Subject: Robot vacuum that also wipes the floor

Hello,

We sell home appliances online and want a robot vacuum that wipes hard floors with a wet pad in the same pass, for flats with pets. We expect to sell 150,000 a year. With its dock it must sell at €199, so the robot itself may cost us about €60 at the factory.

It has to get under furniture with 90 mm of clearance and measure no more than 380 mm in length or width, soft bristles aside. Keep it under 3 kg. It should drive at 0.2 m/s or more, clean a hard floor for 150 minutes on a charge and recharge within 8 hours. We need room for 0.35 litres of dust and 90 ml of water. Our service stock is built round 14.4 V.

It must use our existing dock, which gives 19 V at 0.6 A through two sprung contacts. They are 83 mm apart and touch the machine from below, 9.3 mm above the floor. The dock sends a 38 kHz infrared beacon. The robot must also obey our magnetic boundary strip.

It must never drive down a stair or mark furniture, and a toddler's foot on the lid (150 N) must not break it. It has to pass IEC 60335-2-2, and the battery UN 38.3.

Parcels get thrown, so expect drops of 0.8 m in the box, and up to six months in a warehouse before first use. Most of our returns are for brushes choked with hair, puddles under parked machines, and dead batteries. Owners must be able to empty the dust and clear every brush without tools, and to change the battery with a household screwdriver.

Please send us a proposal.

Kind regards,
Product management

## Design

**What the brief comes down to**

Four cases size the robot: 90 mm of height, a 150 N foot directly over one wheel, 3 kg to push, and 150 minutes from a 14.4 V pack. The cost limit settles how it finds its way.

**Getting under the sofa and out of corners**

1. *Infrared sensing and random driving, no laser turret.* The body is 80 mm high. A turret of about 15 mm would make it 95, over the limit, and would take a large share of €60. Five infrared pairs look through a dark window at 0, ±22 and ±58° from the nose, each with a 38 kHz receiver for the dock. The price is repeated passes over the same floor.

2. *A round body.* The robot turns about the middle of its axle, 23 mm behind the body's centre, and its nose sweeps a radius of 187 mm. A square nose of the same length and width would sweep √(187² + 163²) = 248 mm and catch in corners.

3. *Two driven wheels and one front caster.* The track is 244 mm. The axle sits behind the centre because bin and water load the tail; the full robot should balance about 15 mm ahead of the axle.

**Keeping the wheels on the floor, and a foot off the gears**

4. *Sprung arms.* Each wheel swings on a 51 mm arm through 24°, so it drops 51 × sin 24° = 21 mm. The spring pulls 10 N (3 N wound in, plus 29.7 mm × 0.235 N/mm) on a 25 mm lever, which gives 10 × 25 / 51 = 4.9 N at the tyre. The lightest robot puts an estimated 7.4 N on each wheel, so the arms rest on their stops.

5. *Stops straight over the axle.* Ribs of the upper housing meet each gear case there, so a foot's load doesn't lever the pivot fore and aft. The middle of the tyre lies 19 mm outboard of the ribs' middle, though, and that twist puts up to 150 × 19 / 27 = 106 N on each pivot bearing. With 150 N on one tyre, 10 mm outside the middle of the outer bush, the 4.96 mm axle sees 1,500 / 12 = 125 MPa, or about 136 with the robot's own weight; even soft C10 steel yields only near 180.

**What each drive must turn**

6. *Brushed can motors with moulded gears.* They are the cheap choice, and none needs position control.
   - **Wheels:** 4,800 rpm through 61:1 gives 79 rpm, or 0.27 m/s on a 65 mm tyre. The motor's 2.5 mN m becomes 0.15 N m, about 0.11 after losses. Two wheels then push 2 × 0.11 / 0.0325 = 6.8 N, 23% of the weight at 3 kg. A 0.4 N m peak loads the last teeth with 0.4 / 0.018 = 22 N, or 22 / (5.1 × 0.8 × 0.3) = 18 MPa, which PA6 bears: moist, it yields at about 40. The axle runs in two sintered bushes.
   - **Side brushes:** 30:1 gives 160 rpm and 0.03 N m, or 0.35 N at the bristle tips, 85 mm out. Plain bearings suffice: 2 N / (7.2 × 4) × 0.06 m/s = 0.004 MPa m/s, and dry acetal takes about 0.1.
   - **Roller:** 6.2:1 gives 1,200 rpm and 0.04 N m, or 2.1 N at its rim. A 0.15 N m jam puts 17 N on the last teeth. Its socket runs in two bushes.

   Meshing plastic gears alternate acetal and PA6. Wheel and side motors share one brass pinion.

**Moving dust without clogging the fan**

7. *Roller, bin, filter, then blower.* A blower ahead of the bin would take hair into its impeller. The bin pulls out of the tail once its catch is pressed 3 mm. Two 5 mm foam gaskets seal it without a clamp: they push it back against its catch and are then still squeezed by a quarter. A rubber flap drops over the inlet when the air stops.

8. *Brushes that come off by hand.* Roller guard, side brushes and tank hang on ramped hooks that let go at a firm pull. The roller then lifts out.

**Wetting the pad but not the parquet**

9. *Felt wicks in an airtight tank, no pump.* A pump would need power across a removable joint. A duckbill valve admits air at 3 mbar. The water stands about 14 mm deep, which is only 1.4 mbar, so water flows only while the pad sucks, or as the air inside warms; how much that adds has to be worked out.

**Stairs, furniture, dock and strip**

10. *Three drop sensors.* One looks down at the nose and one 75° round to each side. Each is read with its lamp on and off, so a dead one reads as "no floor". A slotted light switch reports a wheel that has dropped 16 mm.

11. *A floating bumper.* It covers the front half, moves 4 mm, trips its switches after 1.3 mm and carries an EPDM rubbing strip.

12. *Plates and field sensor.* Two 15 × 18 mm charging plates lie 83 mm apart under the nose, their faces 9.3 mm above the floor. A Hall sensor above the floor pan reads the strip.

**Power, storage and leads**

13. *Four 18650 cells, bought as a finished pack.* That keeps UN 38.3 with the pack's maker. It holds 14.4 × 2.2 = 31.7 Wh, which an estimated average of 13 W would drain in 146 minutes. A second string would add 188 g and its price, so the controller is to run the blower 1 W lower instead: 31.7 / 12 = 2.64 h, or 158 minutes. Neither average is shown: at its rated 15 W the blower alone empties the pack in 127 minutes. Its speed has to be set from measured draw and pickup; if 150 minutes don't come out, the pack needs cells of more capacity.

14. *A main switch that cuts every drive,* backed by a 3 A fuse, for the months in the warehouse.

15. *Straight ribbon leads, pin 1 to pin 1.* Wheel and obstacle leads both have five pins, blower and drop sensor leads four, battery and light switch leads three. Crossed, they would put motor or battery voltage on a 3.3 V sensor, so wheel, blower and battery plugs have a pitch of 2.5 mm and the sensors' plugs 2 mm.

**Making 150,000 a year**

- **Injection moulding** for housings, ducts, tank and gears, because the volume pays for the tools. Walls are mostly 1.5 to 2.5 mm, with 0.6° of draft. ABS is the default; chassis and bin are PC-ABS, for their snaps and knocks.
- **Bumper rim:** a piece of its own, welded on, because its overhang would lock the bumper's core.
- **Overmoulding:** tyres on wheels, brush hubs round their tufts.
- **Metal:** wheel axles and caster stem cold-headed, pinions hobbed, leaf spring and charging plates stamped, springs coiled.
- **Soft parts:** flap and guard lip cut from extrusion; foam, felt and pad die-cut; roller blades, rubbing strip and the tank's fill plug pressed in rubber.
- **Roller core:** moulded, then drilled for tufts and blade studs.
- **Circuit boards:** twelve in FR4, etched and reflowed.
- **Bought:** motors, blower, battery, filter, bushes, pins, switches, valve, bristles, tapes and screws.

**Assembly and service**

1. Fit charging plates, main switch, battery socket and floor sensors to the chassis.
2. Screw in the side drives. Lay in the wheel modules, then fit their caps, hoods and springs.
3. Add light switches, roller drive, blower, duct and main board; plug in the leads. Slide in the bin.
4. Screw on the upper housing from below, and plug in its sensors through two hatches in the deck.
5. Drop in the button and snap on the disc, which hides the hatches.
6. Set the bumper on and screw up its retaining strip.
7. Plug in the battery outside its bay, lay it in and close the door with two screws.
8. Push in roller, guard, caster and brushes; clip on the tank.

**Check against the brief**

| Target | Verdict |
|---|---|
| 90 mm high | Met: 80 |
| 380 mm long or wide | Met: 341 long with tank, 326 wide |
| 3 kg | Met by estimate: 2.5 empty, 2.7 with dust and water |
| 0.2 m/s | Met at rated load: 0.27; wet pad's drag and carpet to be tested |
| 150 minutes | Not shown: 158 minutes need a 12 W average; run time and pickup with the slower blower to be tested, or the pack enlarged |
| 8 h charge | Estimated 6 h (2.2 / 0.48 = 4.6 h plus the tail); to be tested |
| 0.35 l dust, 90 ml water | Estimated 0.40 l and 111 ml; to be tested |
| 14.4 V, dock contacts | Met: 14.4 V pack; plates 83 apart, 9.3 up |
| Beacon, boundary strip | To be tested |
| 150 N on the lid | Axle met: 136 of about 180 MPa; housing, gear case and pivot to be tested |
| Stairs, furniture marks, puddles | Stairs missed in reverse; the rest to be tested |
| 0.8 m boxed drop | To be tested with the packaging |
| Six months' storage | To be tested: the voltage reading stays connected ahead of the switch; its drain has to be worked out, and 2,200 mAh / 4,400 h allows 0.5 mA at most |
| Tool-free cleaning, battery by screwdriver | Met in layout; the hooks' pull to be tested |
| IEC 60335-2-2, UN 38.3 | To be tested |
| €60 | Not costed: all parts to be priced before release; served by random driving, brushed motors, wicks and shared parts |

One weak spot I can't accept: no drop sensor looks rearward, so even in a short reverse the robot can back down a stair. Before release it needs drop sensors behind the wheels, and a test that they stop it at the edge. Their place has to be worked out: at most 19 mm lie between wheel well and tank, the posts of the hood and housing screws take part of that, and the present drop sensor is 38 mm long. The model still lacks these rear sensors.

A weak spot that stays open: the guard's skids run 6 mm and the tank's base 3 mm above the floor, which limits the sills it can cross. Which sills must it manage in your customers' flats? Higher ones need skids and base raised.

design.py (build123d, millimetres) builds the pieces and their assembly, and ends with product, the parts list, where each made piece names the folder of its shop programs. Its other words: bodies: what moves as one, the first standing still; joins: how the copies of a body hold; joints: a tree, each at 0 in the pose drawn; stops: copies that meet at the end of a range; couples: gears, screws, belts and cables; followers: pushed along until they touch; rolls: how it runs on the floor; springs: their two ends; cables: drawn only; order: each copy with the way it comes from, and how far; show: about six seconds of the product at work; along: threaded on before the wire is fixed; bends: pressed aside as the other moves; limbs: a latch, tab or flap that bends as part of its piece; yearly: how many are made in a year; spec: the ratings, loads, sizes and flows of such a product; drives: what moves each axis. Part 1 of 4:

FILE: design.py
"""Slim round robot vacuum with a clip-on mop tank. The nose points to -x; the left side is -y."""
import math
from functools import cache

from build123d import *


# ---------------------------------------------------------------- sizes
WALL, THIN = 2, 1.5
DRAFT = 0.6
TAPER = math.tan(math.radians(DRAFT))
SIDES = (-1, 1)                                 # left, right
PILOT, CLEAR = 2.3, 3.2                         # holes for 2.9 tapping screws
SMALL_PILOT, SMALL_CLEAR = 1.8, 2.4             # holes for 2.2 tapping screws
BOSS, SMALL_BOSS = 6.2, 4.6
PRESS = 0.08                                    # interference of steel in plastic
HOOK_RISE = 1 / math.tan(math.radians(55))      # of the ramp on a hook that holds firmly and still lets go

# Body
BODY_R, RIM_R, LAND_R, DISC_R, HULL_R, NOSE_R = 161, 160.5, 158.8, 149, 148, 137
HEIGHT, RIM_Z, DECK_Z, CEILING_Z, SHELF_Z = 80, 78.5, 77.8, 75.8, 72.7
THICK, BAY_FRONT = 2.5, 44                      # thickness of floor and deck; the deck is thinner over the bin
SPLIT_Z, SILL_Z, SKIRT_Z, LEDGE_Z, PAN_Z = 44, 26.5, 24.5, 21, 11
COVE = [(LAND_R, RIM_Z), ("via", 152, 75.1), (147.5, 75.4)]
UNDER_COVE = [(147.5, 73.4), ("via", 152.3, 73.1), (158.4, 76)]
BUMPER_END, HOUSING_END = -3.5, 4
NOSE_FLAT, NOSE_Z = 120, 15                     # the floor ramps up toward the nose
RAMP_X, RAISED_X, RAISED_Z = 64, 78, 22.5       # the floor steps up over the tank
HOUSING_SCREWS = [(x, s * y) for x, y in ((-87.5, 58), (80, 112)) for s in SIDES]
DISC_LUGS = [(x, s * y) for x, y in ((-92, 96), (-5, 128), (72, 95)) for s in SIDES]
LUG_W, LUG_T, LUG_Z, LUG_ROOT, BARB, DISC_RIM_Z = 8, 1.3, 66.5, 76.2, 0.6, 76.3
BUTTON_X, BUTTON_L, BUTTON_W, BUTTON_TRAVEL, BUTTON_FLANGE, BUTTON_CUP_Z = -103, 23, 29, 1.8, 1.2, 70
BUTTON_FLOOR, KEY_H, KEY_TRAVEL = 73.6, 6, 2.5  # pressed at its edge, the button rocks down to this floor; the key has travel to spare
HATCH = (-118, -72, 20, 53)                     # under the disc, on each side: a finger reaches the obstacle sensors' plugs
ROCKER_X, ROCKER_Y, ROCKER_Z = 23, 154, 35.5    # main switch in the right wall
ROCKER_L, ROCKER_W = 19, 12.7                   # body of a KCD1 rocker switch
LAMP, GUIDE_D, GUIDE_Z = (-104, 11), 3, 72.4    # status lamp and its light guide under the button

# Bumper
BUMPER_TRAVEL, STOP_Y = 4, (30, 90)            # ribs inside meet the chassis' front wall
RUNNER_ANGLES, RUNNER_R = (-78, -31, 31, 78), 153   # ribs on the housing's front wall, on which the bumper's rim slides
WINDOW_Z, WINDOW_H, WINDOW_END, WINDOW_T = 51.2, 23.4, -19.7, 1.3
RIDGE_R, RIDGE_ANGLE = 164, 83
STRIP_Z, STRIP_R, STRIP_SCREW_R = 23.5, 142, 157.6
STRIP_SCREW_ANGLES = [28 * k for k in range(-3, 4)]
PEG_X, PEG_Y, PEG_L, PEG_W = -136, 48, 3.5, 2.4
LEAF_T, LEAF_W, LEAF_Z, LEAF_SEAT, LEAF_FLAT, LEAF_ARM, LEAF_BEND, LEAF_R = 0.38, 6, 69, -147.2, 13, 38.4, 3, 5

# Sensors
DROP_ANGLES, DROP_R, DROP_SEAT_Z, DROP_SCREW = (0, -75, 75), 138, 30.5, 16
DROP_STEP, DROP_FLOOR = -5.5, -12.3             # inside a drop sensor's cup
EYE_ANGLES, EYE_R, EYE_Z = (0, -22, 22, -58, 58), 133, 52       # infrared pairs and dock receivers behind the window
EYE_W, EYE_TOP, EYE_PIN, EYE_CELL, BAFFLE_Y = 22, 61, 7, 7.7, 4.3
SMALL_BOARD_T, DROP_CELL, EYE_PLUG, HALL_PLUG, SMALL_PLUG_H = 1.2, 5.7, -6.2, 11, 3.6
MOTOR_TAG, TAG_L, MOTOR_HUB = 9, 3.6, 1.8       # the back of a can motor
FORK_EAR, FORK_GAP, FORK_H, FORK_BEAM = 15, 5, 5, 2.5   # slotted light switches; the beam lies behind their tips
BUMP_FORK_Z, BUMP_TRIP = 25.5, 1.3              # the bumper's travel at which its pegs break the beam
FIELD_SENSOR = (-86, 36.5, 20.5)                # Hall sensor for the boundary strip

# Underside
CASTER_X, CASTER_WELL, CASTER_TOP, TRAIL, BALL_D, BALL_W, SOCKET_TOP = -106, 47, 33.2, 6, 25, 18, 42
KNURLED_D = 3                                   # pins of the caster and the roller
STEM_D, STEM_HEAD, GROOVE_D, GRIP_Z = 4, 6.4, 3.25, 50.6   # two fingers of the chassis grip the stem's groove
PLATE_X, PLATE_Y, PLATE_L, PLATE_W, PLATE_T, PLATE_Z = -110.7, 41.5, 15, 20, 0.46, 9.8
TAB_W, TAB_FOLD = 5, 3
TAB_H = WALL + math.pi / 2 * 1.5 * PLATE_T + TAB_FOLD
DOOR_X, DOOR_L, DOOR_W, DOOR_TOP, DOOR_SCREW_Y = -51, 58, 103, 16.5, 44
PACK_X, PACK_SIDE, PACK_L, PACK_Z, BAY_TOP = -55, 38, 70, 14, 53      # 2 x 2 cells of 18 x 65
PACK_PLUG, PLUG_ROOF, PLUG_L, PLUG_W = (-29.5, 10), 37, 5.8, 10   # the pack plugs in inside its bay
PLUG_ROOM = 38                                  # for a finger on each side of the plug, and for the lead's slack

# Main board
BOARD_FRONT, BOARD_REAR, BOARD_W, BOARD_NOSE, BOARD_CORNER, BOARD_Z, BOARD_T = -122, -44, 104, 36, 12, 60, 1.6
BOARD_SCREWS = [(x, s * y) for x, y in ((CASTER_X, 17), (-60, 30)) for s in SIDES]

# Drive wheels. A gear case has its own frame: x to the rear, y up, z outward from its inner face.
WHEEL_X, WHEEL_D, TYRE_W, TREAD, BLOCKS, RIM_D = 23, 65, 16, 2.5, 18, 55
AXLE_Z, ARM, SWING, CASE_Y = WHEEL_D / 2, 51, 24, 96
PIVOT_X = WHEEL_X - ARM
CASE_DEPTH, CASE_WALL, TYRE_AT = 14, 1.8, 18
WHEEL_STAGES = [(0.5, 10, 44), (0.6, 13, 52), (0.8, 13, 45)]   # module, pinion, wheel: 61 to 1
COLLAR_D, SADDLE_D, CAP_SCREW, CAP_Y = 28.6, 29, 20, 91.6
TRUNNION_D, BLOCK_Y, BLOCK_W, BLOCK_Z = 8, 120.5, 7.6, 18
DOWN_EAR, EAR_D, HORN_LOBE = (16, -9), 6.4, (-1, 21)
CASE_EARS = [(-17.5, 0), DOWN_EAR, (-11.5, 24), (68, 17)]
HORN, HORN_PEG, POST_L = (-2, 25), 4.2, 3.6     # the spring hooks on a peg of the gear cover and on a post of the hood
SPRING_Y, SPRING_D, SPRING_WIRE, SPRING_POST_X = 137, 7, 0.8, 60
SPRING_TENSION = 3                              # N, wound in; the robot's weight beats both springs and keeps the arms on their stops
SPRING_Z, SPRING_FRONT = AXLE_Z + HORN[1], PIVOT_X + HORN[0] + HORN_PEG / 2
SPRING_L = SPRING_POST_X - POST_L / 2 - SPRING_FRONT
LIFT_FORK, LIFT_TRIP = (46.5, 108.5, 47), 18    # the flag leaves the beam at this swing, when the wheel has dropped 16
WELL = [(-15, 95.3), (43, 95.3), (43, 110), (57, 112), (57, 135.6), (-15, 131.8)]
WHEEL_MOTOR_D, WHEEL_MOTOR_L, WHEEL_MOTOR_HOLES = 24.4, 30.8, 17       # size 370 can
AXLE_D, AXLE_JOURNAL, AXLE_COLLAR_D, AXLE_SEAT, BUSH_D, BUSH_L, BUSH_FLANGE = 5, 4.96, 7.2, 4.6, 8, 4, 10
PIN_D, PIN_L, PIN_BORE, PIN_SEAT = 2, 14, 2.15, 1.97   # gear pins stand in blind holes at both ends
KNURL = 0.02                                    # by which a motor shaft's end is raised for its pinion
HOOD_Y, HOOD_W, HOOD_Z, HOOD_R, HOOD_SCREW = 123, 19, 40, 34.5, 41.3

# Side brushes. A side case has its own frame: x from the brush to the motor, z up from the dish's roof.
BRUSH_X, BRUSH_Y, DISH_R, BRUSH_R, HUB_R, ARM_R, TUFT_Z, BRUSH_ANGLE = -73.5, 103, 31, 85, 14, 27, 7.5, 175
SIDE_STAGES = [(0.5, 10, 60), (0.6, 10, 50)]    # 30 to 1
SIDE_CLOSER, SIDE_STUB = 0.08, 0.06             # the last pair sits closer by half its bearings' play, and its pinion's tips are cut back
SIDE_Z, SIDE_DEPTH, SIDE_WALL, SIDE_HEADING, SIDE_EARS = LEDGE_Z + WALL, 12, 1.8, 134.5, (-22, 55.5)
SIDE_MOTOR_D, SIDE_MOTOR_L, SIDE_MOTOR_HOLES, BRUSH_SQUARE, BRUSH_JOURNAL = 32, 19.5, 16, 5, 7.2   # size 500 can

# Roller. Its gear case has its own frame: x to the rear, y down, z outward from the motor's face.
ROLLER_X, ROLLER_D, ROLLER_Y, ROLLER_L, CORE_D, TWIST, ROWS = 38, 38, -7.5, 144, 20, 50, 3
ROLLER_Z, CHAMBER_R, CHAMBER_Y = ROLLER_D / 2, 21, (-93, 78)
CORE_BORE, CORE_KEY, ROW_ANGLE = 15.2, 3, 15    # keyways in both ends of the core take the end plugs
ROOT_D, ROOT_DEPTH, STUD_D = 2.4, 2.3, 2.5      # drilled holes take the tufts and the blades' studs
TUFTS_AT, STUDS_AT = range(-69, 70, 6), [s * z for s in SIDES for z in range(6, 61, 18)]
SOCKET_BUSH, TAIL_BUSH = (10, 13, 4), (4, 7, 3)   # bore, outside and length of the socket gear's bushes
ROLLER_STAGES = [(0.6, 12, 44), (0.8, 13, 28), (0.8, 28, 22)]  # 6.2 to 1 through an idler
ROLLER_CASE_Y, ROLLER_CASE_DEPTH, ROLLER_WALL, ROLLER_SQUARE = 80.2, 10.8, 1.7, 5
ROLLER_MOTOR, ROLLER_MOTOR_D, ROLLER_MOTOR_L, ROLLER_MOTOR_HOLES, CRADLE_Y = (10, 48), 27.7, 38, 16, 55   # size 385 can
GUARD_Y, OPENING_Y, GUARD_HOOK_Y, GUARD_HOOK_Z, SKID_Z = (-94.5, 79.5), (-82, 67), (-89, 74), 21, 6
ROLLER_LUG = (ROLLER_X, 74, 49.5)               # holds the gear case to the tunnel's roof
BEARING_Y, BEARING_W, PIN_DEPTH = -83.7, 4, 5.1   # the idle end's bearing, and how deep its pin sits in the roller
SLOPE, MOUTH_X, MOUTH_W, MOUTH_GAP = 88.2, 54.2, 80, 2.9   # the suction mouth lies in the face x + z = SLOPE, with a gap for its gasket

# Blower and ducts
FAN_X, FAN_Y, FAN_R, FAN_Z, FAN_H, FAN_EYE = 3, -20, 33, 44, 19, 30
FAN_EAR_R, FAN_EAR_ANGLES, FAN_LUG_R, FAN_LUG_ANGLES = 39, (20, 110, 228), 29.5, (120, 180, 240)
GROMMET_Z, GROMMET_H = 43.5, 6
OUTLET_X, OUTLET_W, OUTLET_Y, EXHAUST_L, EXHAUST_W = 23, 20, -58, 24, 29
DUCT_Z, DUCT_H, DUCT_END, DUCT_Y = FAN_Z + FAN_H, 8, 47.1, (-50, 30)

# Bin
BIN_FRONT, BIN_Y, BIN_R, BIN_Z, BIN_TOP, SEAM_ANGLE, BAY_Y = 50, 79.5, 160.8, 24.6, 73.4, 51.8, 82.6
TRAY_Z, FILTER_X, FILTER_L, FILTER_W, FILTER_H = 61, 97, 46, 100, 11
LID_HOOK_X, LID_HOOK_Z = 73, 62                 # a thumb pushes the lid off by its lugs
CATCH_W, CATCH_FRONT, CATCH_BARB_X, CATCH_SPRING_X, CATCH_POST_Z, CATCH_TRAVEL = 44, 135, 143, 147, 58, 3
CATCH_LOW, CATCH_PAD_Z, CATCH_SLACK = 50, 68, 0.5   # the barb's slot ends further back than the catch can be dragged
CATCH_RIB_Y, CATCH_RIB_W, CATCH_RIB_DRAFT = 12, 5, 3   # two ribs on the catch's front face
CATCH_PLAY = 0.2                                # on each side of the catch's foot, where the shaft's draft is narrowest

# Tank and pad
TANK_R, TANK_INNER_R, TANK_FRONT, TANK_CORNER, TANK_TOP = 177, 153, 78, 22, 21
TANK_END_Y = 96                                 # the chamber's two ends reach in this far under the body, so that it holds 0.11 L
PAD_T, PAD_FRONT, TANK_Z = 2, 57.5, 3
TANK_HOOK_Y, TANK_CUP, TANK_CUP_Z = 98.5, (130, 50), 16
PLUG_X, PLUG_D, WICK_D, VALVE_D = 168, 9, 8, 3
WICK_ANGLES, WICK_R = (-30, 0, 30), 165
WICK_COLLAR_H, WICK_SLOT = 2, 2                 # a slot across each wick's collar drains the tank to its floor
TAPES, TAPE_SIZE = [(94, s * 106) for s in SIDES] + [(147, 0)], (25, 50)
FRONT_TAPE, FRONT_TAPE_SIZE = [(PAD_FRONT + 11, 0)], (20, 200)   # holds the pad's leading edge
BINDING = 3                                     # width of the pad's overlocked edge


# ---------------------------------------------------------------- geometry
def polar(r, angle, about=(0, 0)):
    return about[0] + r * math.cos(math.radians(angle)), about[1] + r * math.sin(math.radians(angle))


def heading(a, b):
    return math.degrees(math.atan2(b[1] - a[1], b[0] - a[0]))


def meet(a, ra, b, rb):
    """The point ra from a and rb from b, on the left of the line from a to b."""
    d = math.dist(a, b)
    return polar(ra, heading(a, b) + math.degrees(math.acos((ra * ra + d * d - rb * rb) / (2 * ra * d))), a)


def swung(point):
    """Where a point of a gear case lies when the wheel has dropped."""
    return polar(math.hypot(*point), heading((0, 0), point) - SWING)


def both(x, y):
    return [(x, s * y) for s in SIDES]


def nose(r, angle, z=0):
    """A frame on the rim, so many degrees from the nose, with x pointing outward."""
    return Location((*polar(r, 180 + angle), z), (0, 0, 180 + angle))


def spot(frame, x, y):
    return tuple((frame * Pos(x, y)).position)[:2]


def centres(stage):
    module, pinion, wheel = stage
    return module * (pinion + wheel) / 2


def tip_r(module, count):
    return module * (count / 2 + 1)


def phases(stages, axes, last=0):
    """The angle of each shaft of a gear train, from the motor to the output, that puts its teeth in mesh."""
    angles = [last]
    for (_, pinion, wheel), a, b in reversed(list(zip(stages, axes, axes[1:]))):
        way = heading(b, a)
        angles.insert(0, way + 180 + 180 / pinion - (angles[0] - way) * wheel / pinion)
    return angles


FIRST_AXIS = polar(centres(WHEEL_STAGES[0]), 45)
WHEEL_AXES = [(0, 0), FIRST_AXIS, meet(FIRST_AXIS, centres(WHEEL_STAGES[1]), (ARM, 0), centres(WHEEL_STAGES[2])), (ARM, 0)]
WHEEL_MOTOR_SCREWS = [polar(s * WHEEL_MOTOR_HOLES / 2, 135) for s in SIDES]
SIDE_MIDDLE = centres(SIDE_STAGES[1]) - SIDE_CLOSER
SIDE_AXES = [(SIDE_MIDDLE + centres(SIDE_STAGES[0]), 0), (SIDE_MIDDLE, 0), (0, 0)]
SIDE_MOTOR_SCREWS = both(SIDE_AXES[0][0], SIDE_MOTOR_HOLES / 2)
ROLLER_MOTOR_AXIS = (ROLLER_MOTOR[0] - ROLLER_X, ROLLER_Z - ROLLER_MOTOR[1])
IDLER_AXIS = polar(centres(ROLLER_STAGES[2]), -95)
ROLLER_AXES = [ROLLER_MOTOR_AXIS, meet(IDLER_AXIS, centres(ROLLER_STAGES[1]), ROLLER_MOTOR_AXIS, centres(ROLLER_STAGES[0])), IDLER_AXIS, (0, 0)]
ROLLER_MOTOR_TURN = heading(*ROLLER_AXES[:2]) + 90
ROLLER_MOTOR_SCREWS = [polar(s * ROLLER_MOTOR_HOLES / 2, ROLLER_MOTOR_TURN, ROLLER_MOTOR_AXIS) for s in SIDES]
ROLLER_EARS = [(-27.5, -43), (-13.5, -9.5), (6, -33.5)]
FAN_EARS = [polar(FAN_EAR_R, a, (FAN_X, FAN_Y)) for a in FAN_EAR_ANGLES]
FAN_LUGS = [polar(FAN_LUG_R, a, (FAN_X, FAN_Y)) for a in FAN_LUG_ANGLES]
STRIP_SCREWS = [polar(STRIP_SCREW_R, 180 + a) for a in STRIP_SCREW_ANGLES]
DROP_SCREWS = [spot(nose(DROP_R, a), 0, s * DROP_SCREW) for a in DROP_ANGLES for s in SIDES]
WICKS = [polar(WICK_R, a) for a in WICK_ANGLES]
BUMP_FORK_X = PEG_X + PEG_L + BUMP_TRIP - FORK_BEAM
ALONG_Y = Plane.XZ                              # sketches in x and z; its own z runs to the left
ALONG_X = Plane.YZ                              # sketches in y and z


def arm_frame(s):
    return Plane((PIVOT_X, s * CASE_Y, AXLE_Z), (1, 0, 0), (0, s, 0)).location


def side_frame(s):
    return Location((BRUSH_X, s * BRUSH_Y, SIDE_Z), (0, 0, -s * SIDE_HEADING))


# ---------------------------------------------------------------- sketches
def outline(*points):
    """A closed outline. (x, y, r) is a rounded corner; ("via", x, y) bends the line to the next point into an arc."""
    edges, last, via = [], points[0][:2], None
    for point in [*points[1:], points[0]]:
        if point[0] == "via":
            via = point[1:]
        else:
            edges.append(Edge.make_three_point_arc(last, via, point[:2]) if via else Edge.make_line(last, point[:2]))
            last, via = point[:2], None
    face = Face(Wire(edges))
    for x, y, r in (p for p in points if len(p) == 3 and p[0] != "via"):
        face = face.fillet_2d(r, [face.vertices().sort_by_distance((x, y, 0))[0]])
    return face if face.normal_at().Z > 0 else -face


def mirrored(*half):
    """The outline whose right half (y > 0) is given."""
    return outline(*half, *[(p[0], -p[1], *p[2:]) for p in reversed(half)])


def rect(x0, x1, y0, y1, r=0):
    with BuildSketch() as sketch:
        with Locations(((x0 + x1) / 2, (y0 + y1) / 2)):
            RectangleRounded(abs(x1 - x0), abs(y1 - y0), r) if r else Rectangle(abs(x1 - x0), abs(y1 - y0))
    return sketch.face()


def rects(places, length, width, r=0):
    return [rect(x - length / 2, x + length / 2, y - width / 2, y + width / 2, r) for x, y in places]


def circles(places, d):
    with BuildSketch() as sketch:
        Circle(d / 2)
    return [Pos(*place) * sketch.face() for place in places]


def circle(d, at=(0, 0)):
    return circles([at], d)[0]


def lobes(rounds, blend):
    """The outline round a cluster of circles (centre, radius), with the necks between them blended."""
    here, angle, points, seen = min(rounds, key=lambda c: c[0][0] - c[1]), 180, [], []
    while True:
        (a, ra), necks = here, []
        for b, rb in rounds:
            if abs(ra - rb) < math.dist(a, b) < ra + rb + 2 * blend:
                centre = meet(b, rb + blend, a, ra + blend)
                necks.append(((heading(a, centre) - angle) % 360, centre, (b, rb)))
        turn, centre, there = min(necks)
        start, end = polar(ra, angle + turn, a), polar(there[1], heading(there[0], centre), there[0])
        if (here, there) in seen:
            return outline(*points[1:], ("via", *polar(ra, angle + turn / 2, a)))
        seen.append((here, there))
        points += [("via", *polar(ra, angle + turn / 2, a)), start,
                   ("via", *polar(blend, heading(centre, ((start[0] + end[0]) / 2, (start[1] + end[1]) / 2)), centre)), end]
        here, angle = there, heading(there[0], centre)


def common(a, b, r=0):
    """What two outlines share; r rounds the corners where they cross."""
    with BuildSketch() as sketch:
        add(a)
        add(b, mode=Mode.INTERSECT)
        if r:
            fillet([v for v in sketch.vertices() if max(f.outer_wire().distance_to(v) for f in (a, b)) < 1e-5], r)
    return sketch.face()


def grown(face, by):
    with BuildSketch() as sketch:
        add(face)
        offset(amount=by, kind=Kind.INTERSECTION)
    return sketch.face()


def shift_of(count):
    return 0.4 if count < 17 else 0


def teeth(module, count, shift, backlash=0.06, stub=0):
    """A 20 degree involute gear with a tooth on +x."""
    pitch, press = module * count / 2, math.radians(20)
    base, root, tip = pitch * math.cos(press), pitch - module * (1.25 - shift), pitch + module * (1 + shift) - stub
    involute = lambda a: math.tan(a) - a
    half = lambda r: math.degrees((math.pi / 2 + 2 * shift * math.tan(press) - backlash / module) / count + involute(press) - involute(math.acos(min(1, base / r))))
    foot = root if root > base - 0.1 else base
    mid, points = (foot + tip) / 2, []
    for k in range(count):
        at = lambda r, side: polar(r, 360 * k / count + side * half(r))
        points += [at(root, -1)] * (foot > root) + [at(foot, -1), ("via", *at(mid, -1)), at(tip, -1), at(tip, 1), ("via", *at(mid, 1)),
            at(foot, 1)] + [at(root, 1)] * (foot > root)
    return outline(*points)


def pinion_teeth(stage, stub=0):
    return teeth(stage[0], stage[1], shift_of(stage[1]), stub=stub)


def wheel_teeth(stage):
    return teeth(stage[0], stage[2], -shift_of(stage[1]))


# ---------------------------------------------------------------- features of the part being built
def pad(faces, z0, z1, draft=DRAFT, on=Plane.XY, mode=Mode.ADD):
    """Extrudes outlines from z0, where they have their size, to z1, narrowing by the draft."""
    solids, way = [], Plane(origin=(0, 0, 0), z_dir=(0, 0, z1 - z0))
    for face in (f for item in (faces if isinstance(faces, list) else [faces]) for f in item.faces()):
        solid = Solid.extrude(face, (0, 0, z1 - z0))
        if draft:
            solid = solid.draft([f for f in solid.faces() if abs(f.normal_at().Z) < 0.5], way, draft)
        solids.append(on.location * Pos(0, 0, z0) * solid)
    add(solids, mode=mode)


def pocket(faces, z0, z1, draft=DRAFT, on=Plane.XY):
    pad(faces, z0, z1, draft, on, Mode.SUBTRACT)


def keep(faces, z0, z1, draft=DRAFT, on=Plane.XY):
    pad(faces, z0, z1, draft, on, Mode.INTERSECT)


def cut(faces, z0, z1, on=Plane.XY):
    pad(faces, z0, z1, 0, on, Mode.SUBTRACT)


def turned(profile, places=((0, 0),), mode=Mode.ADD, span=(0, 360)):
    """Revolves a profile of (radius, z) about upright axes."""
    solid = revolve(Rot(0, 0, span[0]) * Plane.XZ.location * outline(*profile), Axis.Z, span[1] - span[0], mode=Mode.PRIVATE).solid()
    add([Pos(*place) * solid for place in places], mode=mode)


def bosses(places, d, z0, z1):
    """Drafted posts that stand on z0 and are d across at z1."""
    turned([(0, z0), (d / 2 + abs(z1 - z0) * TAPER, z0), (d / 2, z1), (0, z1)], places)


def holes(places, d, z0, z1, lead=0.3, taper=TAPER):
    """Cored holes from their mouth at z0 to z1, with a lead-in."""
    way, end = math.copysign(lead, z1 - z0), d / 2 - taper * abs(z1 - z0)
    mouth = [(d / 2 + lead, z0), (d / 2, z0 + way)] if lead else [(d / 2, z0)]
    turned([(0, z0), *mouth, (end, z1), (0, z1)], places, Mode.SUBTRACT)


def seats(places, d, z0, z1, lead=0.3):
    """Holes without draft, for pins, bushes and shafts."""
    holes(places, d, z0, z1, lead, 0)


def ribs(faces, z0, z1):
    """Drafted ribs that stand on z0 and have the given outline at z1."""
    pad([grown(f, abs(z1 - z0) * TAPER) for f in faces], z0, z1)


def snap_hook(profile, y, width):
    """A hook with its profile in x and z and draft on its sides."""
    z0, z1 = min(z for _, z in profile), max(z for _, z in profile)
    with BuildPart() as part:
        pad(outline(*profile), -y - width, -y + width, 0, ALONG_Y)
        keep(rect(-200, 200, y - width / 2, y + width / 2), z0, z1)
    return part.part


def ramped_hook(edge, way, root, z, thick, barb, lean=0):
    """The profile of a hook that catches an edge at z on a steep ramp, so that a firm pull lets it go. way: +1 if it springs back toward +x."""
    crest = z + barb * HOOK_RISE
    points = [(0.1, root), (0.1 + thick, root), (thick - 0.05, crest + 2.1), (0.3, crest + 2.1), (-barb, crest + 0.2), (-barb, crest),
              (0.1 - lean, z - (0.1 - lean) * HOOK_RISE)]
    return [(edge + way * d, height) for d, height in points]


def flipped(part):
    with BuildPart() as other:
        add(part)
        mirror(about=Plane.XZ, mode=Mode.REPLACE)
    return other.part


# ---------------------------------------------------------------- chassis
def chamber(w):
    """The roller's tunnel, grown by w. Its back slopes to meet the bin."""
    front, rear, top = ROLLER_X - CHAMBER_R - w, ROLLER_X + CHAMBER_R + w, ROLLER_Z + CHAMBER_R + w
    slope = SLOPE - (WALL - w) * math.sqrt(2)
    section = outline((front - 0.15, 8), (front, ROLLER_Z), ("via", *polar(CHAMBER_R + w, 135, (ROLLER_X, ROLLER_Z))), (ROLLER_X, top),
                      (slope - top, top), (rear, slope - rear), (rear + 0.25, 8))
    with BuildPart() as part:
        pad(section, -100, 100, 0, ALONG_Y)
        keep(rect(0, 70, CHAMBER_Y[0] - w, CHAMBER_Y[1] + w), PAN_Z - 1, 50)
    return part.part


def sink_recesses(w):
    """All that is sunk into the underside, grown by w: the chassis keeps its wall round each."""
    low = PAN_Z - 1
    cut(outline((RAMP_X - w / 3 - 5, PAN_Z + w - 4), (RAISED_X - w / 3, RAISED_Z + w), (170, RAISED_Z + w), (170, PAN_Z + w - 4)), -170, 170, ALONG_Y)
    turned([(0, low), (DISH_R + 1 + 1.3 * w, low), ("via", 26.5 + 0.8 * w, 16.5 + 0.65 * w), (17 + 0.3 * w, LEDGE_Z + w), (0, LEDGE_Z + w)],
           both(BRUSH_X, BRUSH_Y), Mode.SUBTRACT)
    pocket(circle(CASTER_WELL + 2 * w, (CASTER_X, 0)), low, CASTER_TOP + w)
    pocket(rects([(DOOR_X, 0)], DOOR_L + 0.6 + 2 * w, DOOR_W + 0.6 + 2 * w, 6.3 + w), low, DOOR_TOP + w)
    turned([(0, low), (12 + 1.3 * w, low), ("via", 8 + 0.7 * w, 14 + 0.7 * w), (2, 15.8 + w), (0, 15.8 + w)], both(DOOR_X, DOOR_W / 2), Mode.SUBTRACT)
    pocket(rects([(PACK_X, 0)], PACK_SIDE + 2.4 + 2 * w, PACK_L + 2.4 + 2 * w, 2 + w), low, BAY_TOP + w)
    pocket(rect(PACK_X, PACK_PLUG[0] + 4.4 + w, PACK_PLUG[1] - PLUG_ROOM / 2 - w, PACK_PLUG[1] + PLUG_ROOM / 2 + w, 2 + w), low, PLUG_ROOF + w)
    pocket([nose(DROP_R, a) * rect(-7 - w, 12, -14.5 - w, 14.5 + w, 4 + w) for a in DROP_ANGLES], 12, LEDGE_Z + w, 10)
    pocket(rects(both(PEG_X + 3, PEG_Y), 14 + 2 * w, 9 + 2 * w, 1 + w), 12, LEDGE_Z + w)
    add(chamber(w), mode=Mode.SUBTRACT)


def rear_half(profile, start, z0, z1):
    with BuildPart() as part:
        turned(profile)
        keep(rect(start, 200, -200, 200), z0, z1)
    return part.part


def chassis_room():
    z = PAN_Z + THICK
    with BuildPart() as part:
        turned([(0, z), (NOSE_FLAT - 0.2, z), (NOSE_R - WALL, 16.6), (NOSE_R - WALL + 0.1, LEDGE_Z + WALL), (HULL_R - 2.3, LEDGE_Z + WALL),
                (HULL_R - 1.9, BOARD_Z), (0, BOARD_Z)])
        add(rear_half([(0, z), (145, z), ("via", 150, 15), (152, 20), (152.1, SILL_Z + 1), (0, SILL_Z + 1)], HOUSING_END + WALL, SILL_Z + 2, 0))
        sink_recesses(WALL)
    return part.part


def bay_plan(start):
    """The opening that the bin slides into; it flares to the seams in the rim."""
    corner, out = polar(DISC_R, SEAM_ANGLE), polar(175, SEAM_ANGLE)
    return mirrored((start, BAY_Y), (87, BAY_Y, 4), (corner[0] - 1.1, corner[1] + 0.2, 6), (out[0] - 0.8, out[1] + 0.6), (190, out[1] + 0.6))


def cross(places, reach):
    return rects(places, 2 * reach, 1.2) + rects(places, 1.2, 2 * reach)


SIDE_SCREWS = [spot(side_frame(s), x, 0) for s in SIDES for x in SIDE_EARS]
CAP_SCREWS = [(PIVOT_X + k * CAP_SCREW, s * CAP_Y) for s in SIDES for k in SIDES]
CRADLE_SCREWS = [(ROLLER_MOTOR[0] + k * CAP_SCREW, CRADLE_Y) for k in SIDES]
BUMP_SCREWS, LIFT_SCREWS = both(BUMP_FORK_X + FORK_EAR, PEG_Y), both(LIFT_FORK[0] + FORK_EAR, LIFT_FORK[1])
HOOD_SCREWS = [(WHEEL_X + k * HOOD_SCREW, s * HOOD_Y) for s in SIDES for k in SIDES]
DOOR_SCREWS, BLOCK_SCREWS = both(DOOR_X, DOOR_SCREW_Y), both(PIVOT_X, BLOCK_Y)
PLATE_TABS = [(x, y + k * (PLATE_W - PLATE_T) / 2) for x, y in both(PLATE_X, PLATE_Y) for k in SIDES]
TANK_SLOTS = both(PAD_FRONT + 1.7, TANK_HOOK_Y) + both(TANK_CUP[0] - 0.5, TANK_CUP[1])
GUARD_LEDGES = [(ROLLER_X + k * CHAMBER_R, y) for k in SIDES for y in GUARD_HOOK_Y]
FLOOR = PAN_Z + 1.5                             # posts and ribs start inside the floor


def hull():
    """A ramped nose with a ledge and a front wall, and a rounded tail with a sill; not yet hollow."""
    with BuildPart() as part:
        turned([(0, PAN_Z), (NOSE_FLAT, PAN_Z), (NOSE_R, NOSE_Z), (NOSE_R + 0.1, LEDGE_Z), (HULL_R - 0.1, LEDGE_Z), (HULL_R, SKIRT_Z), (HULL_R - 0.2, SPLIT_Z),
                (0, SPLIT_Z)])
        pocket(rect(HOUSING_END - 0.5, 200, -200, 200), SPLIT_Z + 1, SILL_Z)
        add(rear_half([(0, PAN_Z), (145, PAN_Z), ("via", 151.4, 13.6), (154, 20), (154.1, SKIRT_Z), (LAND_R - 0.1, SKIRT_Z), (LAND_R - 0.1, SILL_Z),
                       (0, SILL_Z)], HOUSING_END, SILL_Z + 1, 0))
        pad(circle(260), SILL_Z - 1, BAY_TOP + 4, 0)
        pad(rect(-HULL_R - 0.2, 1 - HULL_R, -4, 4), SKIRT_Z - 2.5, SKIRT_Z, 0)   # land for the gate
        plinths = rects(both(PLATE_X, PLATE_Y), PLATE_L + 13, PLATE_W + 13, 6)
        pad(plinths, PAN_Z + 1.2, PLATE_Z, 45)
        pad(plinths, PAN_Z + 1.2, 15.2, 0)
        toe, inner = PLATE_X - PLATE_L / 2 - 4, PLATE_Y - PLATE_W / 2 - 4
        for s in SIDES:   # ramps lead the dock's contacts onto the plates
            pad(outline((toe, PLATE_Z + 0.2), (toe - 8, NOSE_Z + 0.1), (toe, NOSE_Z + 0.1)), s * inner, s * PLATE_Y, 0, ALONG_Y)
    return part.part


def wheel_mounts():
    """The left well's outer wall, the pivot's saddle and block seat, the lower stop, and posts for the hood and the lift switch."""
    with BuildPart() as part:
        ribs([outline((4.6, -133.4), (58, -136.4), (58, -109), (59.3, -109), (59.3, -137.8), (4.6, -134.7))], FLOOR, HOOD_Z)
        ribs([rect(PIVOT_X - CAP_SCREW, PIVOT_X + CAP_SCREW, -92.6, -94.6)], FLOOR, AXLE_Z)
        pad(rect(-21, -15.2, -103, -112), FLOOR, AXLE_Z + swung(DOWN_EAR)[1] - EAR_D / 2, 0)
        ribs(rects([(PIVOT_X + k * 4.5, -BLOCK_Y) for k in SIDES], 1.3, 5), FLOOR, BLOCK_Z + 4)
        bosses(CAP_SCREWS[:2], 5.8, FLOOR, AXLE_Z)
        bosses(BLOCK_SCREWS[:1], 9.4, FLOOR, BLOCK_Z)
        bosses(LIFT_SCREWS[:1], 5.8, FLOOR, LIFT_FORK[2])
        small_posts(HOOD_SCREWS[:2], FLOOR, HOOD_Z)
        cut(circle(SADDLE_D, (PIVOT_X, AXLE_Z)), 88, 96, ALONG_Y)
        turned([(NOSE_FLAT, PAN_Z), (NOSE_R, NOSE_Z + 0.5), (NOSE_R, PAN_Z)], mode=Mode.SUBTRACT, span=(250, 266))   # follows the nose's ramp
        holes(CAP_SCREWS[:2], PILOT, AXLE_Z, FLOOR + 2)
        holes(LIFT_SCREWS[:1], SMALL_PILOT, LIFT_FORK[2], LIFT_FORK[2] - 7.5, 0.2)
    return part.part


def motor_cradle():
    top = ROLLER_MOTOR[1]
    with BuildPart() as part:
        ribs([rect(CRADLE_SCREWS[0][0], CRADLE_SCREWS[1][0], CRADLE_Y - 0.7, CRADLE_Y + 0.7)], FLOOR, top)
        bosses(CRADLE_SCREWS, 5.8, FLOOR, top)
        screw_posts([ROLLER_LUG[:2]], ROLLER_Z + CHAMBER_R + 1, ROLLER_LUG[2], depth=7.6)
        cut(circle(SADDLE_D, ROLLER_MOTOR), -CRADLE_Y - 4, -CRADLE_Y + 4, ALONG_Y)
        holes(CRADLE_SCREWS[:1], PILOT, top, top - 25)
        holes(CRADLE_SCREWS[1:], PILOT, top, top - 7.6)
    return part.part


def screw_posts(places, z0, z1, d=5.8, pilot=PILOT, depth=None):
    """Posts that stand on z0 and take a tapping screw at z1."""
    way = math.copysign(1, z1 - z0)
    floor, foot = z1 - way * (depth or abs(z1 - z0) - 1.5), d / 2 + abs(z1 - z0) * TAPER
    turned([(0, z0), (foot, z0), (d / 2, z1), (pilot / 2 + 0.25, z1), (pilot / 2, z1 - way * 0.25), (pilot / 2 - abs(z1 - floor) * TAPER, floor),
            (0, floor)], places)


def small_posts(places, z0, z1):
    screw_posts(places, z0, z1, SMALL_BOSS, SMALL_PILOT, 7.4)


def fork_backs():
    """A notched rib behind each light fork keeps it from turning on its screw."""
    with BuildPart() as part:
        for (x, y), z in [(p, BUMP_FORK_Z) for p in BUMP_SCREWS] + [(p, LIFT_FORK[2]) for p in LIFT_SCREWS]:
            ribs(rects([(x - 2.75, y)], 1.2, 9.4), FLOOR, z + THIN)
            cut(rects([(x - 2.75, y)], 3, 6.3), z, z + 2)
    return part.part


def blower_posts():
    with BuildPart() as part:
        ribs(cross(FAN_EARS[1:], 4.5), FLOOR, GROMMET_Z)
        pad(circles(FAN_EARS[:1], 9), 41, GROMMET_Z, 0)
        bosses(FAN_EARS[:1], 4.2, GROMMET_Z, GROMMET_Z + GROMMET_H - 0.5)
        bosses(FAN_EARS[1:], 4.2, FLOOR, GROMMET_Z + GROMMET_H - 0.5)
        holes(FAN_EARS, SMALL_PILOT, GROMMET_Z + GROMMET_H - 0.5, GROMMET_Z - 1.3, 0.2)
    return part.part


def stem_grip():
    """Two fingers on the caster's socket; their lips have a ramp each way."""
    bore, lip = STEM_D / 2 + 0.1, STEM_D / 2 - 0.35
    with BuildPart() as part:
        turned([(bore, SOCKET_TOP), (bore + 1.25, SOCKET_TOP), (bore + 1.1, GRIP_Z + 0.1), (bore, GRIP_Z + 0.1), (lip, GRIP_Z - 0.35), (lip, GRIP_Z - 0.7),
                (bore, GRIP_Z - 1.7)])
        keep(rect(-5, 5, -1.5, 1.5), SOCKET_TOP, GRIP_Z + 1)
    return Pos(CASTER_X, 0) * part.part


def front_posts():
    """For the side drives, the board, the door, the caster and the sensors."""
    with BuildPart() as part:
        screw_posts(SIDE_SCREWS, 14, SIDE_Z + SIDE_DEPTH, depth=12.5)
        screw_posts(BOARD_SCREWS[:2], CASTER_TOP + 1, BOARD_Z, 5, SMALL_PILOT, 5.6)
        screw_posts(BOARD_SCREWS[2:], BAY_TOP + 0.5, BOARD_Z, 5, SMALL_PILOT, 5.6)
        small_posts(DROP_SCREWS, LEDGE_Z + 0.3, DROP_SEAT_Z)
        small_posts(BUMP_SCREWS, PAN_Z, BUMP_FORK_Z)
        small_posts([FIELD_SENSOR[:2]], PAN_Z + 1, FIELD_SENSOR[2])
        bosses(DOOR_SCREWS, BOSS, DOOR_TOP + 1, DOOR_TOP + 10)
        bosses([(CASTER_X, 0)], 8, CASTER_TOP + 1, SOCKET_TOP)
        ribs([side_frame(s) * Pos(0, 0, -SIDE_Z) * rect(36, 37.2, s, 9 * s) for s in SIDES], FLOOR, SIDE_Z)
    return part.part


def housing_posts():
    with BuildPart() as part:
        bosses(HOUSING_SCREWS, 9.4, FLOOR, SPLIT_Z)
        ribs(rects([(x, y - math.copysign(6.6, y)) for x, y in HOUSING_SCREWS[:2]], 1.2, 4.6), FLOOR, BOARD_Z)   # under the board's edges
        ribs(rects(both(BOARD_REAR - 2, BOARD_W / 2 - 3.5), 1.2, 5), DOOR_TOP + 1, BOARD_Z)
        ribs([rect(BOARD_FRONT + 0.5, BOARD_FRONT + 1.7, -4, 4)], CASTER_TOP + 1, BOARD_Z)
        ribs([rect(ROCKER_X - 14, ROCKER_X + 14, ROCKER_Y - 1.8, ROCKER_Y - 0.2)], SILL_Z - 1, SPLIT_Z + 1)       # panel of the main switch
        ribs([rect(RAMP_X + 2, 85, s * (BIN_Y - 0.1), s * (BIN_Y + 1.1)) for s in SIDES], FLOOR, RAISED_Z + 7)   # bin rails
        ribs([rect(-32, 16, y - 0.6, y + 0.6) for y in (-72, 2, 34)], FLOOR, DOOR_TOP + 1.5)              # floor ribs
        cut(rects([(ROCKER_X, ROCKER_Z)], ROCKER_L - PRESS, ROCKER_W - PRESS), -ROCKER_Y - 1, -ROCKER_Y + 3, ALONG_Y)
    return part.part


def underside():
    with BuildPart() as part:
        pad(rect(-200, 200, -200, 200), 5, 70, 0)
        sink_recesses(0)
    return part.part


def wells():
    return [outline(*[(x, s * y) for x, y in WELL]) for s in SIDES]


def shaft_notch():
    return outline((ROLLER_X - 6.2, 9), (ROLLER_X - 6, ROLLER_Z), ("via", ROLLER_X, ROLLER_Z + 6), (ROLLER_X + 6, ROLLER_Z), (ROLLER_X + 6.2, 9))


def chassis_openings():
    with BuildPart() as part:
        pad(wells(), PAN_Z - 1, 18)
        pad(rect(ROLLER_X - 10.7, ROLLER_X + 10.7, ROLLER_CASE_Y - 0.1, 93), PAN_Z - 1, 14, 0)
        pad(shaft_notch(), -ROLLER_CASE_Y - 0.8, -CHAMBER_Y[1] + 1, 0, ALONG_Y)
        pad(rects([(MOUTH_X, ROLLER_Y)], 7.6, MOUTH_W, 3), 26, 45, 0)
        pad(rects(GUARD_LEDGES, 5.2, 7), 36, GUARD_HOOK_Z)
        pad([nose(DROP_R, a) * rect(-4.2, 4.2, -12.2, 12.2, 2) for a in DROP_ANGLES], LEDGE_Z - 0.5, LEDGE_Z + 3, 0)
        pad([rect(PEG_X, PEG_X + PEG_L + BUMPER_TRAVEL + 0.4, s * PEG_Y - PEG_W / 2 - 0.2, s * PEG_Y + PEG_W / 2 + 0.2) for s in SIDES], LEDGE_Z - 0.5,
            LEDGE_Z + 3, 0)
        pad(rects(PLATE_TABS, TAB_W + 0.2, 1) + rects(TANK_SLOTS[:2], 3.6, 6.4), PLATE_Z - 1, PAN_Z + 3, 0)
        pad(rects(TANK_SLOTS[2:], 3.6, 6.4), TANK_CUP_Z - 1, TANK_CUP_Z + 3, 0)
        pad(rects(both(*TANK_CUP), 10, 12, 1), RAISED_Z + 3, TANK_CUP_Z + WALL)
        pad(rects([PACK_PLUG], PLUG_L - PRESS, PLUG_W - PRESS), PLUG_ROOF - 1, PLUG_ROOF + 3, 0)
        pad(circles(both(BRUSH_X, BRUSH_Y), 11.2), LEDGE_Z - 1, LEDGE_Z + 3, 0)
    return part.part


def counterbores(places, z1, d=6.5):
    """For screws that go in from below and bear on a floor whose top is z1."""
    seat = z1 - WALL
    turned([(0, PAN_Z - 1), (d / 2, PAN_Z - 1), (d / 2 - (seat - PAN_Z + 1) / 95, seat), (CLEAR / 2, seat), (CLEAR / 2, z1 + 1), (0, z1 + 1)], places)

def chassis_bores():
    with BuildPart() as part:
        counterbores(HOUSING_SCREWS, SPLIT_Z)
        counterbores(BLOCK_SCREWS, BLOCK_Z)
        pad(circles(LIFT_SCREWS, 3.4), PAN_Z - 1, LIFT_FORK[2] - 9)
        pad(circles(DOOR_SCREWS, PILOT), DOOR_TOP - 1, DOOR_TOP + 8.5)
        turned([(0, CASTER_TOP - 1), (3.4, CASTER_TOP - 1), (2.2, CASTER_TOP + 0.4), (STEM_D / 2 + 0.1, SOCKET_TOP), (0, SOCKET_TOP)], [(CASTER_X, 0)])
    return part.part


def make_chassis():
    mounts = wheel_mounts()
    with BuildPart() as part:
        add(hull())
        add(chassis_room(), mode=Mode.SUBTRACT)
        cut(common(bay_plan(RAISED_X), rect(90, 200, -200, 200)), RAISED_Z + WALL, SILL_Z + 1)
        pocket(rects(both(PLATE_X, PLATE_Y), PLATE_L + 7.4, PLATE_W + 7.4, 3), 18, PLATE_Z + WALL)
        add([mounts, flipped(mounts), motor_cradle(), fork_backs(), blower_posts(), front_posts(), housing_posts()])
        add(underside(), mode=Mode.INTERSECT)
        pad(rects(both(*TANK_CUP), 14, 16, 3), RAISED_Z + 1, TANK_CUP_Z)
        ribs([rect(ROLLER_X - 6, ROLLER_X + 6, BEARING_Y - 4.1, BEARING_Y - 2.9)], ROLLER_Z + CHAMBER_R + 0.5, ROLLER_Z + 6.1)   # backs the roller's bearing
        add([chassis_openings(), chassis_bores()], mode=Mode.SUBTRACT)
        add(stem_grip())
    return part.part


# ---------------------------------------------------------------- upper housing, disc and button
EYE_SCREWS = [spot(nose(EYE_R, a), 0, 0) for a in EYE_ANGLES]
EYE_PINS = [spot(nose(EYE_R, a), 0, EYE_PIN) for a in EYE_ANGLES]


def housing_room():
    roof = DECK_Z - THICK
    with BuildPart() as part:
        turned([(0, 20), (HULL_R - 1.75, 20), (HULL_R - 2.3, SHELF_Z - WALL), (140.5, SHELF_Z - WALL), (140.4, roof), (0, roof)])
        add(rear_half([(0, 20), (159, 20), *reversed(UNDER_COVE), (145.3, UNDER_COVE[0][1]), (145.2, roof), (0, roof)], HOUSING_END + WALL - 0.3, 19, HEIGHT))
        pocket(grown(bay_plan(RAMP_X + WALL), WALL + 0.4), HEIGHT, 19)
    return part.part


def under_front():
    return common(circle(2 * HULL_R + 0.6), rect(-200, HOUSING_END + 6, -200, 200))


def eye_notches():
    return [nose(HULL_R, a) * rect(-6, RUNNER_R - HULL_R + 2, -EYE_W / 2, EYE_W / 2) for a in EYE_ANGLES]


def baffles(r0, r1, thick):
    return [nose(0, a) * rect(r0, r1, s * BAFFLE_Y - thick / 2, s * BAFFLE_Y + thick / 2) for a in EYE_ANGLES for s in SIDES]


def runners(grow=0):
    return [nose(0, a) * rect(HULL_R - 1, RUNNER_R + grow, -1.1 - grow, 1.1 + grow) for a in RUNNER_ANGLES]


def wheel_stops():
    """Ribs from the deck to the top of each gear case, straight over the axle: a load on the lid goes to the wheel without leverage."""
    with BuildPart() as part:
        for s in SIDES:
            near, far, top = s * (CASE_Y + 1), s * (CASE_Y + CASE_DEPTH - 0.5), AXLE_Z + case_rounds(CASE_WALL)[3][1]
            ribs([rect(WHEEL_X - 0.9, WHEEL_X + 0.9, near, far)], CEILING_Z + 1, top)
            ribs(rects([(WHEEL_X, near + 2 * s), (WHEEL_X, far - 2 * s)], 10, 1.2), CEILING_Z + 1, top + 0.5)
    return part.part


def rocker_notch():
    return rect(ROCKER_X - 12, ROCKER_X + 12, ROCKER_Y - 1, 170)


def make_housing():
    lug_slots = [rect(x - LUG_W / 2 - 0.3, x + LUG_W / 2 + 0.3, y - math.copysign(LUG_T + 1.2, y), y + math.copysign(0.05, y)) for x, y in DISC_LUGS]
    with BuildPart() as part:
        # Shell: a short front wall behind the bumper, and the full side walls with their cove
        turned([(0, SPLIT_Z), (HULL_R, SPLIT_Z), (HULL_R - 0.3, SHELF_Z), (142.5, SHELF_Z), (142.4, DECK_Z), (0, DECK_Z)])
        add(rear_half([(0, SKIRT_Z), (BODY_R, SKIRT_Z), (RIM_R, RIM_Z - 0.4), (RIM_R - 0.4, RIM_Z), *COVE, (147.2, DECK_Z), (0, DECK_Z)], HOUSING_END,
                      SKIRT_Z - 1, HEIGHT))
        add(housing_room(), mode=Mode.SUBTRACT)
        cut(circle(2 * LAND_R + 0.25), SKIRT_Z - 1, SILL_Z)
        pocket(under_front(), SILL_Z, SPLIT_Z)
        # Bay for the bin
        pocket(grown(bay_plan(BAY_FRONT), 0.25), SKIRT_Z - 1, CEILING_Z)
        cut(bay_plan(RAMP_X) - circle(2 * 147.1), CEILING_Z - 1, HEIGHT)
        cut(rect(CATCH_BARB_X - 5, CATCH_BARB_X + CATCH_SLACK, -7, 7), CEILING_Z - 1, HEIGHT)
        cut([rect(*HATCH[:2], s * HATCH[2], s * HATCH[3], 5) for s in SIDES], CEILING_Z - 1, HEIGHT)
        # Posts, sleeves, stops and the button's cup
        add(wheel_stops())
        pad(runners(), SPLIT_Z, SHELF_Z)
        bosses(HOUSING_SCREWS, 6.8, CEILING_Z + 1, SPLIT_Z)
        bosses(EYE_SCREWS, 5.2, CEILING_Z + 1, EYE_Z)
        bosses(EYE_PINS, 2.8, CEILING_Z + 1, EYE_Z)
        pad(circles(EYE_PINS, 1.9), EYE_Z, EYE_Z - 2, 0)
        ribs([grown(slot, 1.4) for slot in lug_slots], CEILING_Z + 1, LUG_Z)
        pad(rects([(BUTTON_X, 0)], BUTTON_L + 7.4, BUTTON_W + 7.4, 9.7), CEILING_Z + 1, BUTTON_FLOOR - THIN)
        bosses([(BUTTON_X, 0)], 14, BUTTON_FLOOR, BUTTON_CUP_Z - THIN)
        bosses([LAMP], GUIDE_D + 3.6, BUTTON_FLOOR, GUIDE_Z - 2.5)
        ribs([rect(-146.5, -141.5, -2.2, 2.2)], SHELF_Z - 1, LEAF_Z - 2.2)
        ribs([rect(-142, -139.5, -2.2, 2.2)], CEILING_Z + 1, LEAF_Z - 2.2)
        ribs([rect(x, 40, y - 0.6, y + 0.6) for x, y in ((-120, -64), (HATCH[1] + 2, 38))] + [rect(-36.6, -35.4, -130, 130)], CEILING_Z + 1, CEILING_Z - 2.5)
        pocket(circles(HOUSING_SCREWS, 4.4), DECK_Z + 1, SPLIT_Z + 9.5)
        holes(HOUSING_SCREWS, PILOT, SPLIT_Z, SPLIT_Z + 10)
        pocket(circles(EYE_SCREWS, 3.3), DECK_Z + 1, EYE_Z + 7.5)
        holes(EYE_SCREWS, SMALL_PILOT, EYE_Z, EYE_Z + 8, 0.2)
        pocket([grown(slot, 0.1) for slot in lug_slots], DECK_Z + 1, LUG_Z - 1)
        cut([grown(slot, 0.75) for slot in lug_slots], DECK_Z - 1.9, DECK_Z + 1)
        pocket(circle(11, (BUTTON_X, 0)), DECK_Z + 1, BUTTON_CUP_Z)
        cut(circle(5, (BUTTON_X, 0)), BUTTON_CUP_Z - 2, BUTTON_CUP_Z + 1)
        pocket(rects([(BUTTON_X, 0)], BUTTON_L + 4, BUTTON_W + 4, 8), DECK_Z + 1, BUTTON_FLOOR)
        cut(circle(GUIDE_D + 1.6, LAMP), GUIDE_Z, DECK_Z)
        cut(circle(GUIDE_D - PRESS / 2, LAMP), GUIDE_Z - 3, DECK_Z)
        # Notches and baffles for the infrared sensors, a notch for the main switch, and the seat of the bumper's leaf
        pocket(eye_notches(), SPLIT_Z - 1, EYE_TOP)
        pad(baffles(EYE_R + 3.5, RUNNER_R, 1.3), EYE_TOP, EYE_Z)
        ribs(baffles(EYE_R + 3.5, HULL_R - 1, 1.3), SHELF_Z - 1, EYE_TOP)
        ribs(baffles(EYE_R + 3.4, 141.5, 1.6), CEILING_Z + 1, SHELF_Z - 1)
        pocket(rocker_notch(), SKIRT_Z - 1, SPLIT_Z)
        cut(rect(-150, LEAF_SEAT, -16, 16), LEAF_Z - LEAF_W / 2 - 0.1, LEAF_Z + LEAF_W / 2 + 0.1)
        cut(circle(SMALL_PILOT, (0, LEAF_Z)), LEAF_SEAT - 1, LEAF_SEAT + 6.8, ALONG_X)
    return part.part


def squircle(grow):
    x, y = BUTTON_L / 2 + grow, BUTTON_W / 2 + grow
    return outline((x - 0.7, -y + 0.9, 7 + grow), ("via", x, 0), (x - 0.7, y - 0.9, 7 + grow), ("via", 0, y), (0.7 - x, y - 0.9, 7 + grow), ("via", -x, 0),
                   (0.7 - x, 0.9 - y, 7 + grow), ("via", 0, -y))


def make_disc(edge=0.8):
    with BuildPart() as part:
        turned([(0, DECK_Z), (147.6, DECK_Z), (147.7, DISC_RIM_Z), (DISC_R, DISC_RIM_Z), (DISC_R - 0.05, HEIGHT, edge), (0, HEIGHT)])
        loft([Pos(BUTTON_X, 0, z) * squircle(grow) for z, grow in ((HEIGHT + 0.1, 3.6), (HEIGHT - 0.8, 0))], mode=Mode.SUBTRACT)
        cut(Pos(BUTTON_X, 0) * squircle(0.25), DECK_Z - 1, HEIGHT + 1)
        for x, y in DISC_LUGS:
            out = lambda d: y + math.copysign(1, y) * d
            hook = outline((out(-LUG_T - 0.1), DECK_Z), (out(-LUG_T + 0.1), LUG_Z - 2.5), (out(-0.2), LUG_Z - 2.5), (out(BARB), LUG_Z - 0.4), (out(BARB), LUG_Z),
                           (out(-0.05), LUG_Z), (out(-0.05), LUG_ROOT), (out(BARB), LUG_ROOT), (out(BARB), DECK_Z))
            pad(hook, x - LUG_W / 2, x + LUG_W / 2, 0, ALONG_X)
    return part.part


def make_button():
    """Smoked, so that the lamp shines through."""
    with BuildPart() as part:
        pad(squircle(0), DECK_Z - BUTTON_FLANGE, HEIGHT - 0.2, 1)
        fillet(part.edges().group_by(Axis.Z)[-1], 0.6)
        pad(rects([(0, 0)], BUTTON_L + 3, BUTTON_W + 3, 7.5), DECK_Z - BUTTON_FLANGE, DECK_Z, 0)
        cut(circle(11), DECK_Z - 2, DECK_Z)
        bosses([(0, 0)], 3.8, DECK_Z, BOARD_Z + BOARD_T + KEY_H)
        ribs(cross([(0, 0)], 3.2), DECK_Z, BUTTON_CUP_Z + BUTTON_TRAVEL)   # stops on the cup's floor
        cut([outline((-4.2, 1.5), (3.2, 5.4), (3.2, -1.3))] + rects([(0, -3), (0, -5.6)], 8.4, 1.1), HEIGHT - 0.5, HEIGHT)   # start and pause sign
    return part.part


def make_light_guide():
    r, foot = GUIDE_D / 2, BOARD_Z + BOARD_T + 1.5 - GUIDE_Z
    with BuildPart() as part:
        turned([(0, foot), (r - 0.15, foot), (r, -2.6), (r, 0), (r + 0.7, 0), (r + 0.7, 1.1), (0, 1.1)])
    return part.part


# ---------------------------------------------------------------- bumper
def window_slot(grow):
    r = WINDOW_H / 2 + grow
    x = WINDOW_END - WINDOW_H / 2
    flared = r + (175 + x) * TAPER   # draft toward the nose
    return outline((-175, WINDOW_Z - flared), (x, WINDOW_Z - r), ("via", x + r, WINDOW_Z), (x, WINDOW_Z + r), (-175, WINDOW_Z + flared))


def bumper_r(z, inner=False):
    t = (z - SILL_Z) / (RIM_Z - SILL_Z)
    return 157.7 + 0.75 * t if inner else BODY_R + (RIM_R - BODY_R) * t


def make_bumper():
    seat = UNDER_COVE[-1][1]
    with BuildPart() as part:
        turned([(bumper_r(SILL_Z, True), SILL_Z), (BODY_R, SILL_Z), (bumper_r(RIM_Z - 0.4), RIM_Z - 0.4), (RIM_R - 0.4, RIM_Z), (159.36, RIM_Z), (159.3, seat),
                (bumper_r(seat, True), seat)], span=(80, 280))
        keep(rect(-200, BUMPER_END, -200, 200), SILL_Z - 1, HEIGHT, DRAFT)
        bosses(STRIP_SCREWS, SMALL_BOSS, SILL_Z, SILL_Z + 7.5)
        at = lambda r, y: -math.sqrt(r * r - y * y)
        pad([rect(at(158.6, y), at(HULL_R, y - 1) - BUMPER_TRAVEL, s * (y - 1), s * (y + 1)) for y in STOP_Y for s in SIDES], SILL_Z, SILL_Z + 9)
        holes(STRIP_SCREWS, SMALL_PILOT, SILL_Z, SILL_Z + 6.2, 0.2)
        add(window_band(-WINDOW_T, 1, 0.1), mode=Mode.SUBTRACT)
        cut(window_slot(-2), -170, 170, ALONG_Y)
    return part.part


def make_bumper_rim():
    # Its overhang would lock the bumper's core, so it is a piece of its own, welded on
    seat = UNDER_COVE[-1][1]
    with BuildPart() as part:
        sole = [(148.7, SHELF_Z + 0.1), (151.5, SHELF_Z + 0.1), ("via", 155.2, 73.95)]   # slides on the housing's runners and shelf
        turned([(159.3, seat), (159.3, RIM_Z), *COVE, UNDER_COVE[0], *sole, UNDER_COVE[-1]], span=(80, 280))
        keep(rect(-200, BUMPER_END - 0.55, -200, 200), SHELF_Z, HEIGHT, 0)
    return part.part


def window_band(inner, outer, grow):
    """The window's outline, wrapped round the bumper between two heights over its face."""
    low, high = WINDOW_Z - 16, WINDOW_Z + 16
    with BuildPart() as part:
        turned([(bumper_r(low) + inner, low), (bumper_r(low) + outer, low), (bumper_r(high) + outer, high), (bumper_r(high) + inner, high)], span=(80, 280))
        keep(window_slot(grow), -170, 170, 0, ALONG_Y)
    return part.part


def make_window():
    """Polycarbonate with an infrared-pass dye: black to the eye, and clear from 800 nm."""
    with BuildPart() as part:
        add([window_band(-WINDOW_T, 0, 0), window_band(-1.8, -1, -2.2)])
    return part.part


def make_ridge():
    with BuildPart() as part:
        turned([(BODY_R, SILL_Z), (RIDGE_R, SILL_Z + 0.6, 0.8), (RIDGE_R - 0.1, 30, 1), (bumper_r(33.5) + 0.5, 33.5), (bumper_r(33.5), 33.5)],
               span=(180 - RIDGE_ANGLE, 180 + RIDGE_ANGLE))
    return part.part
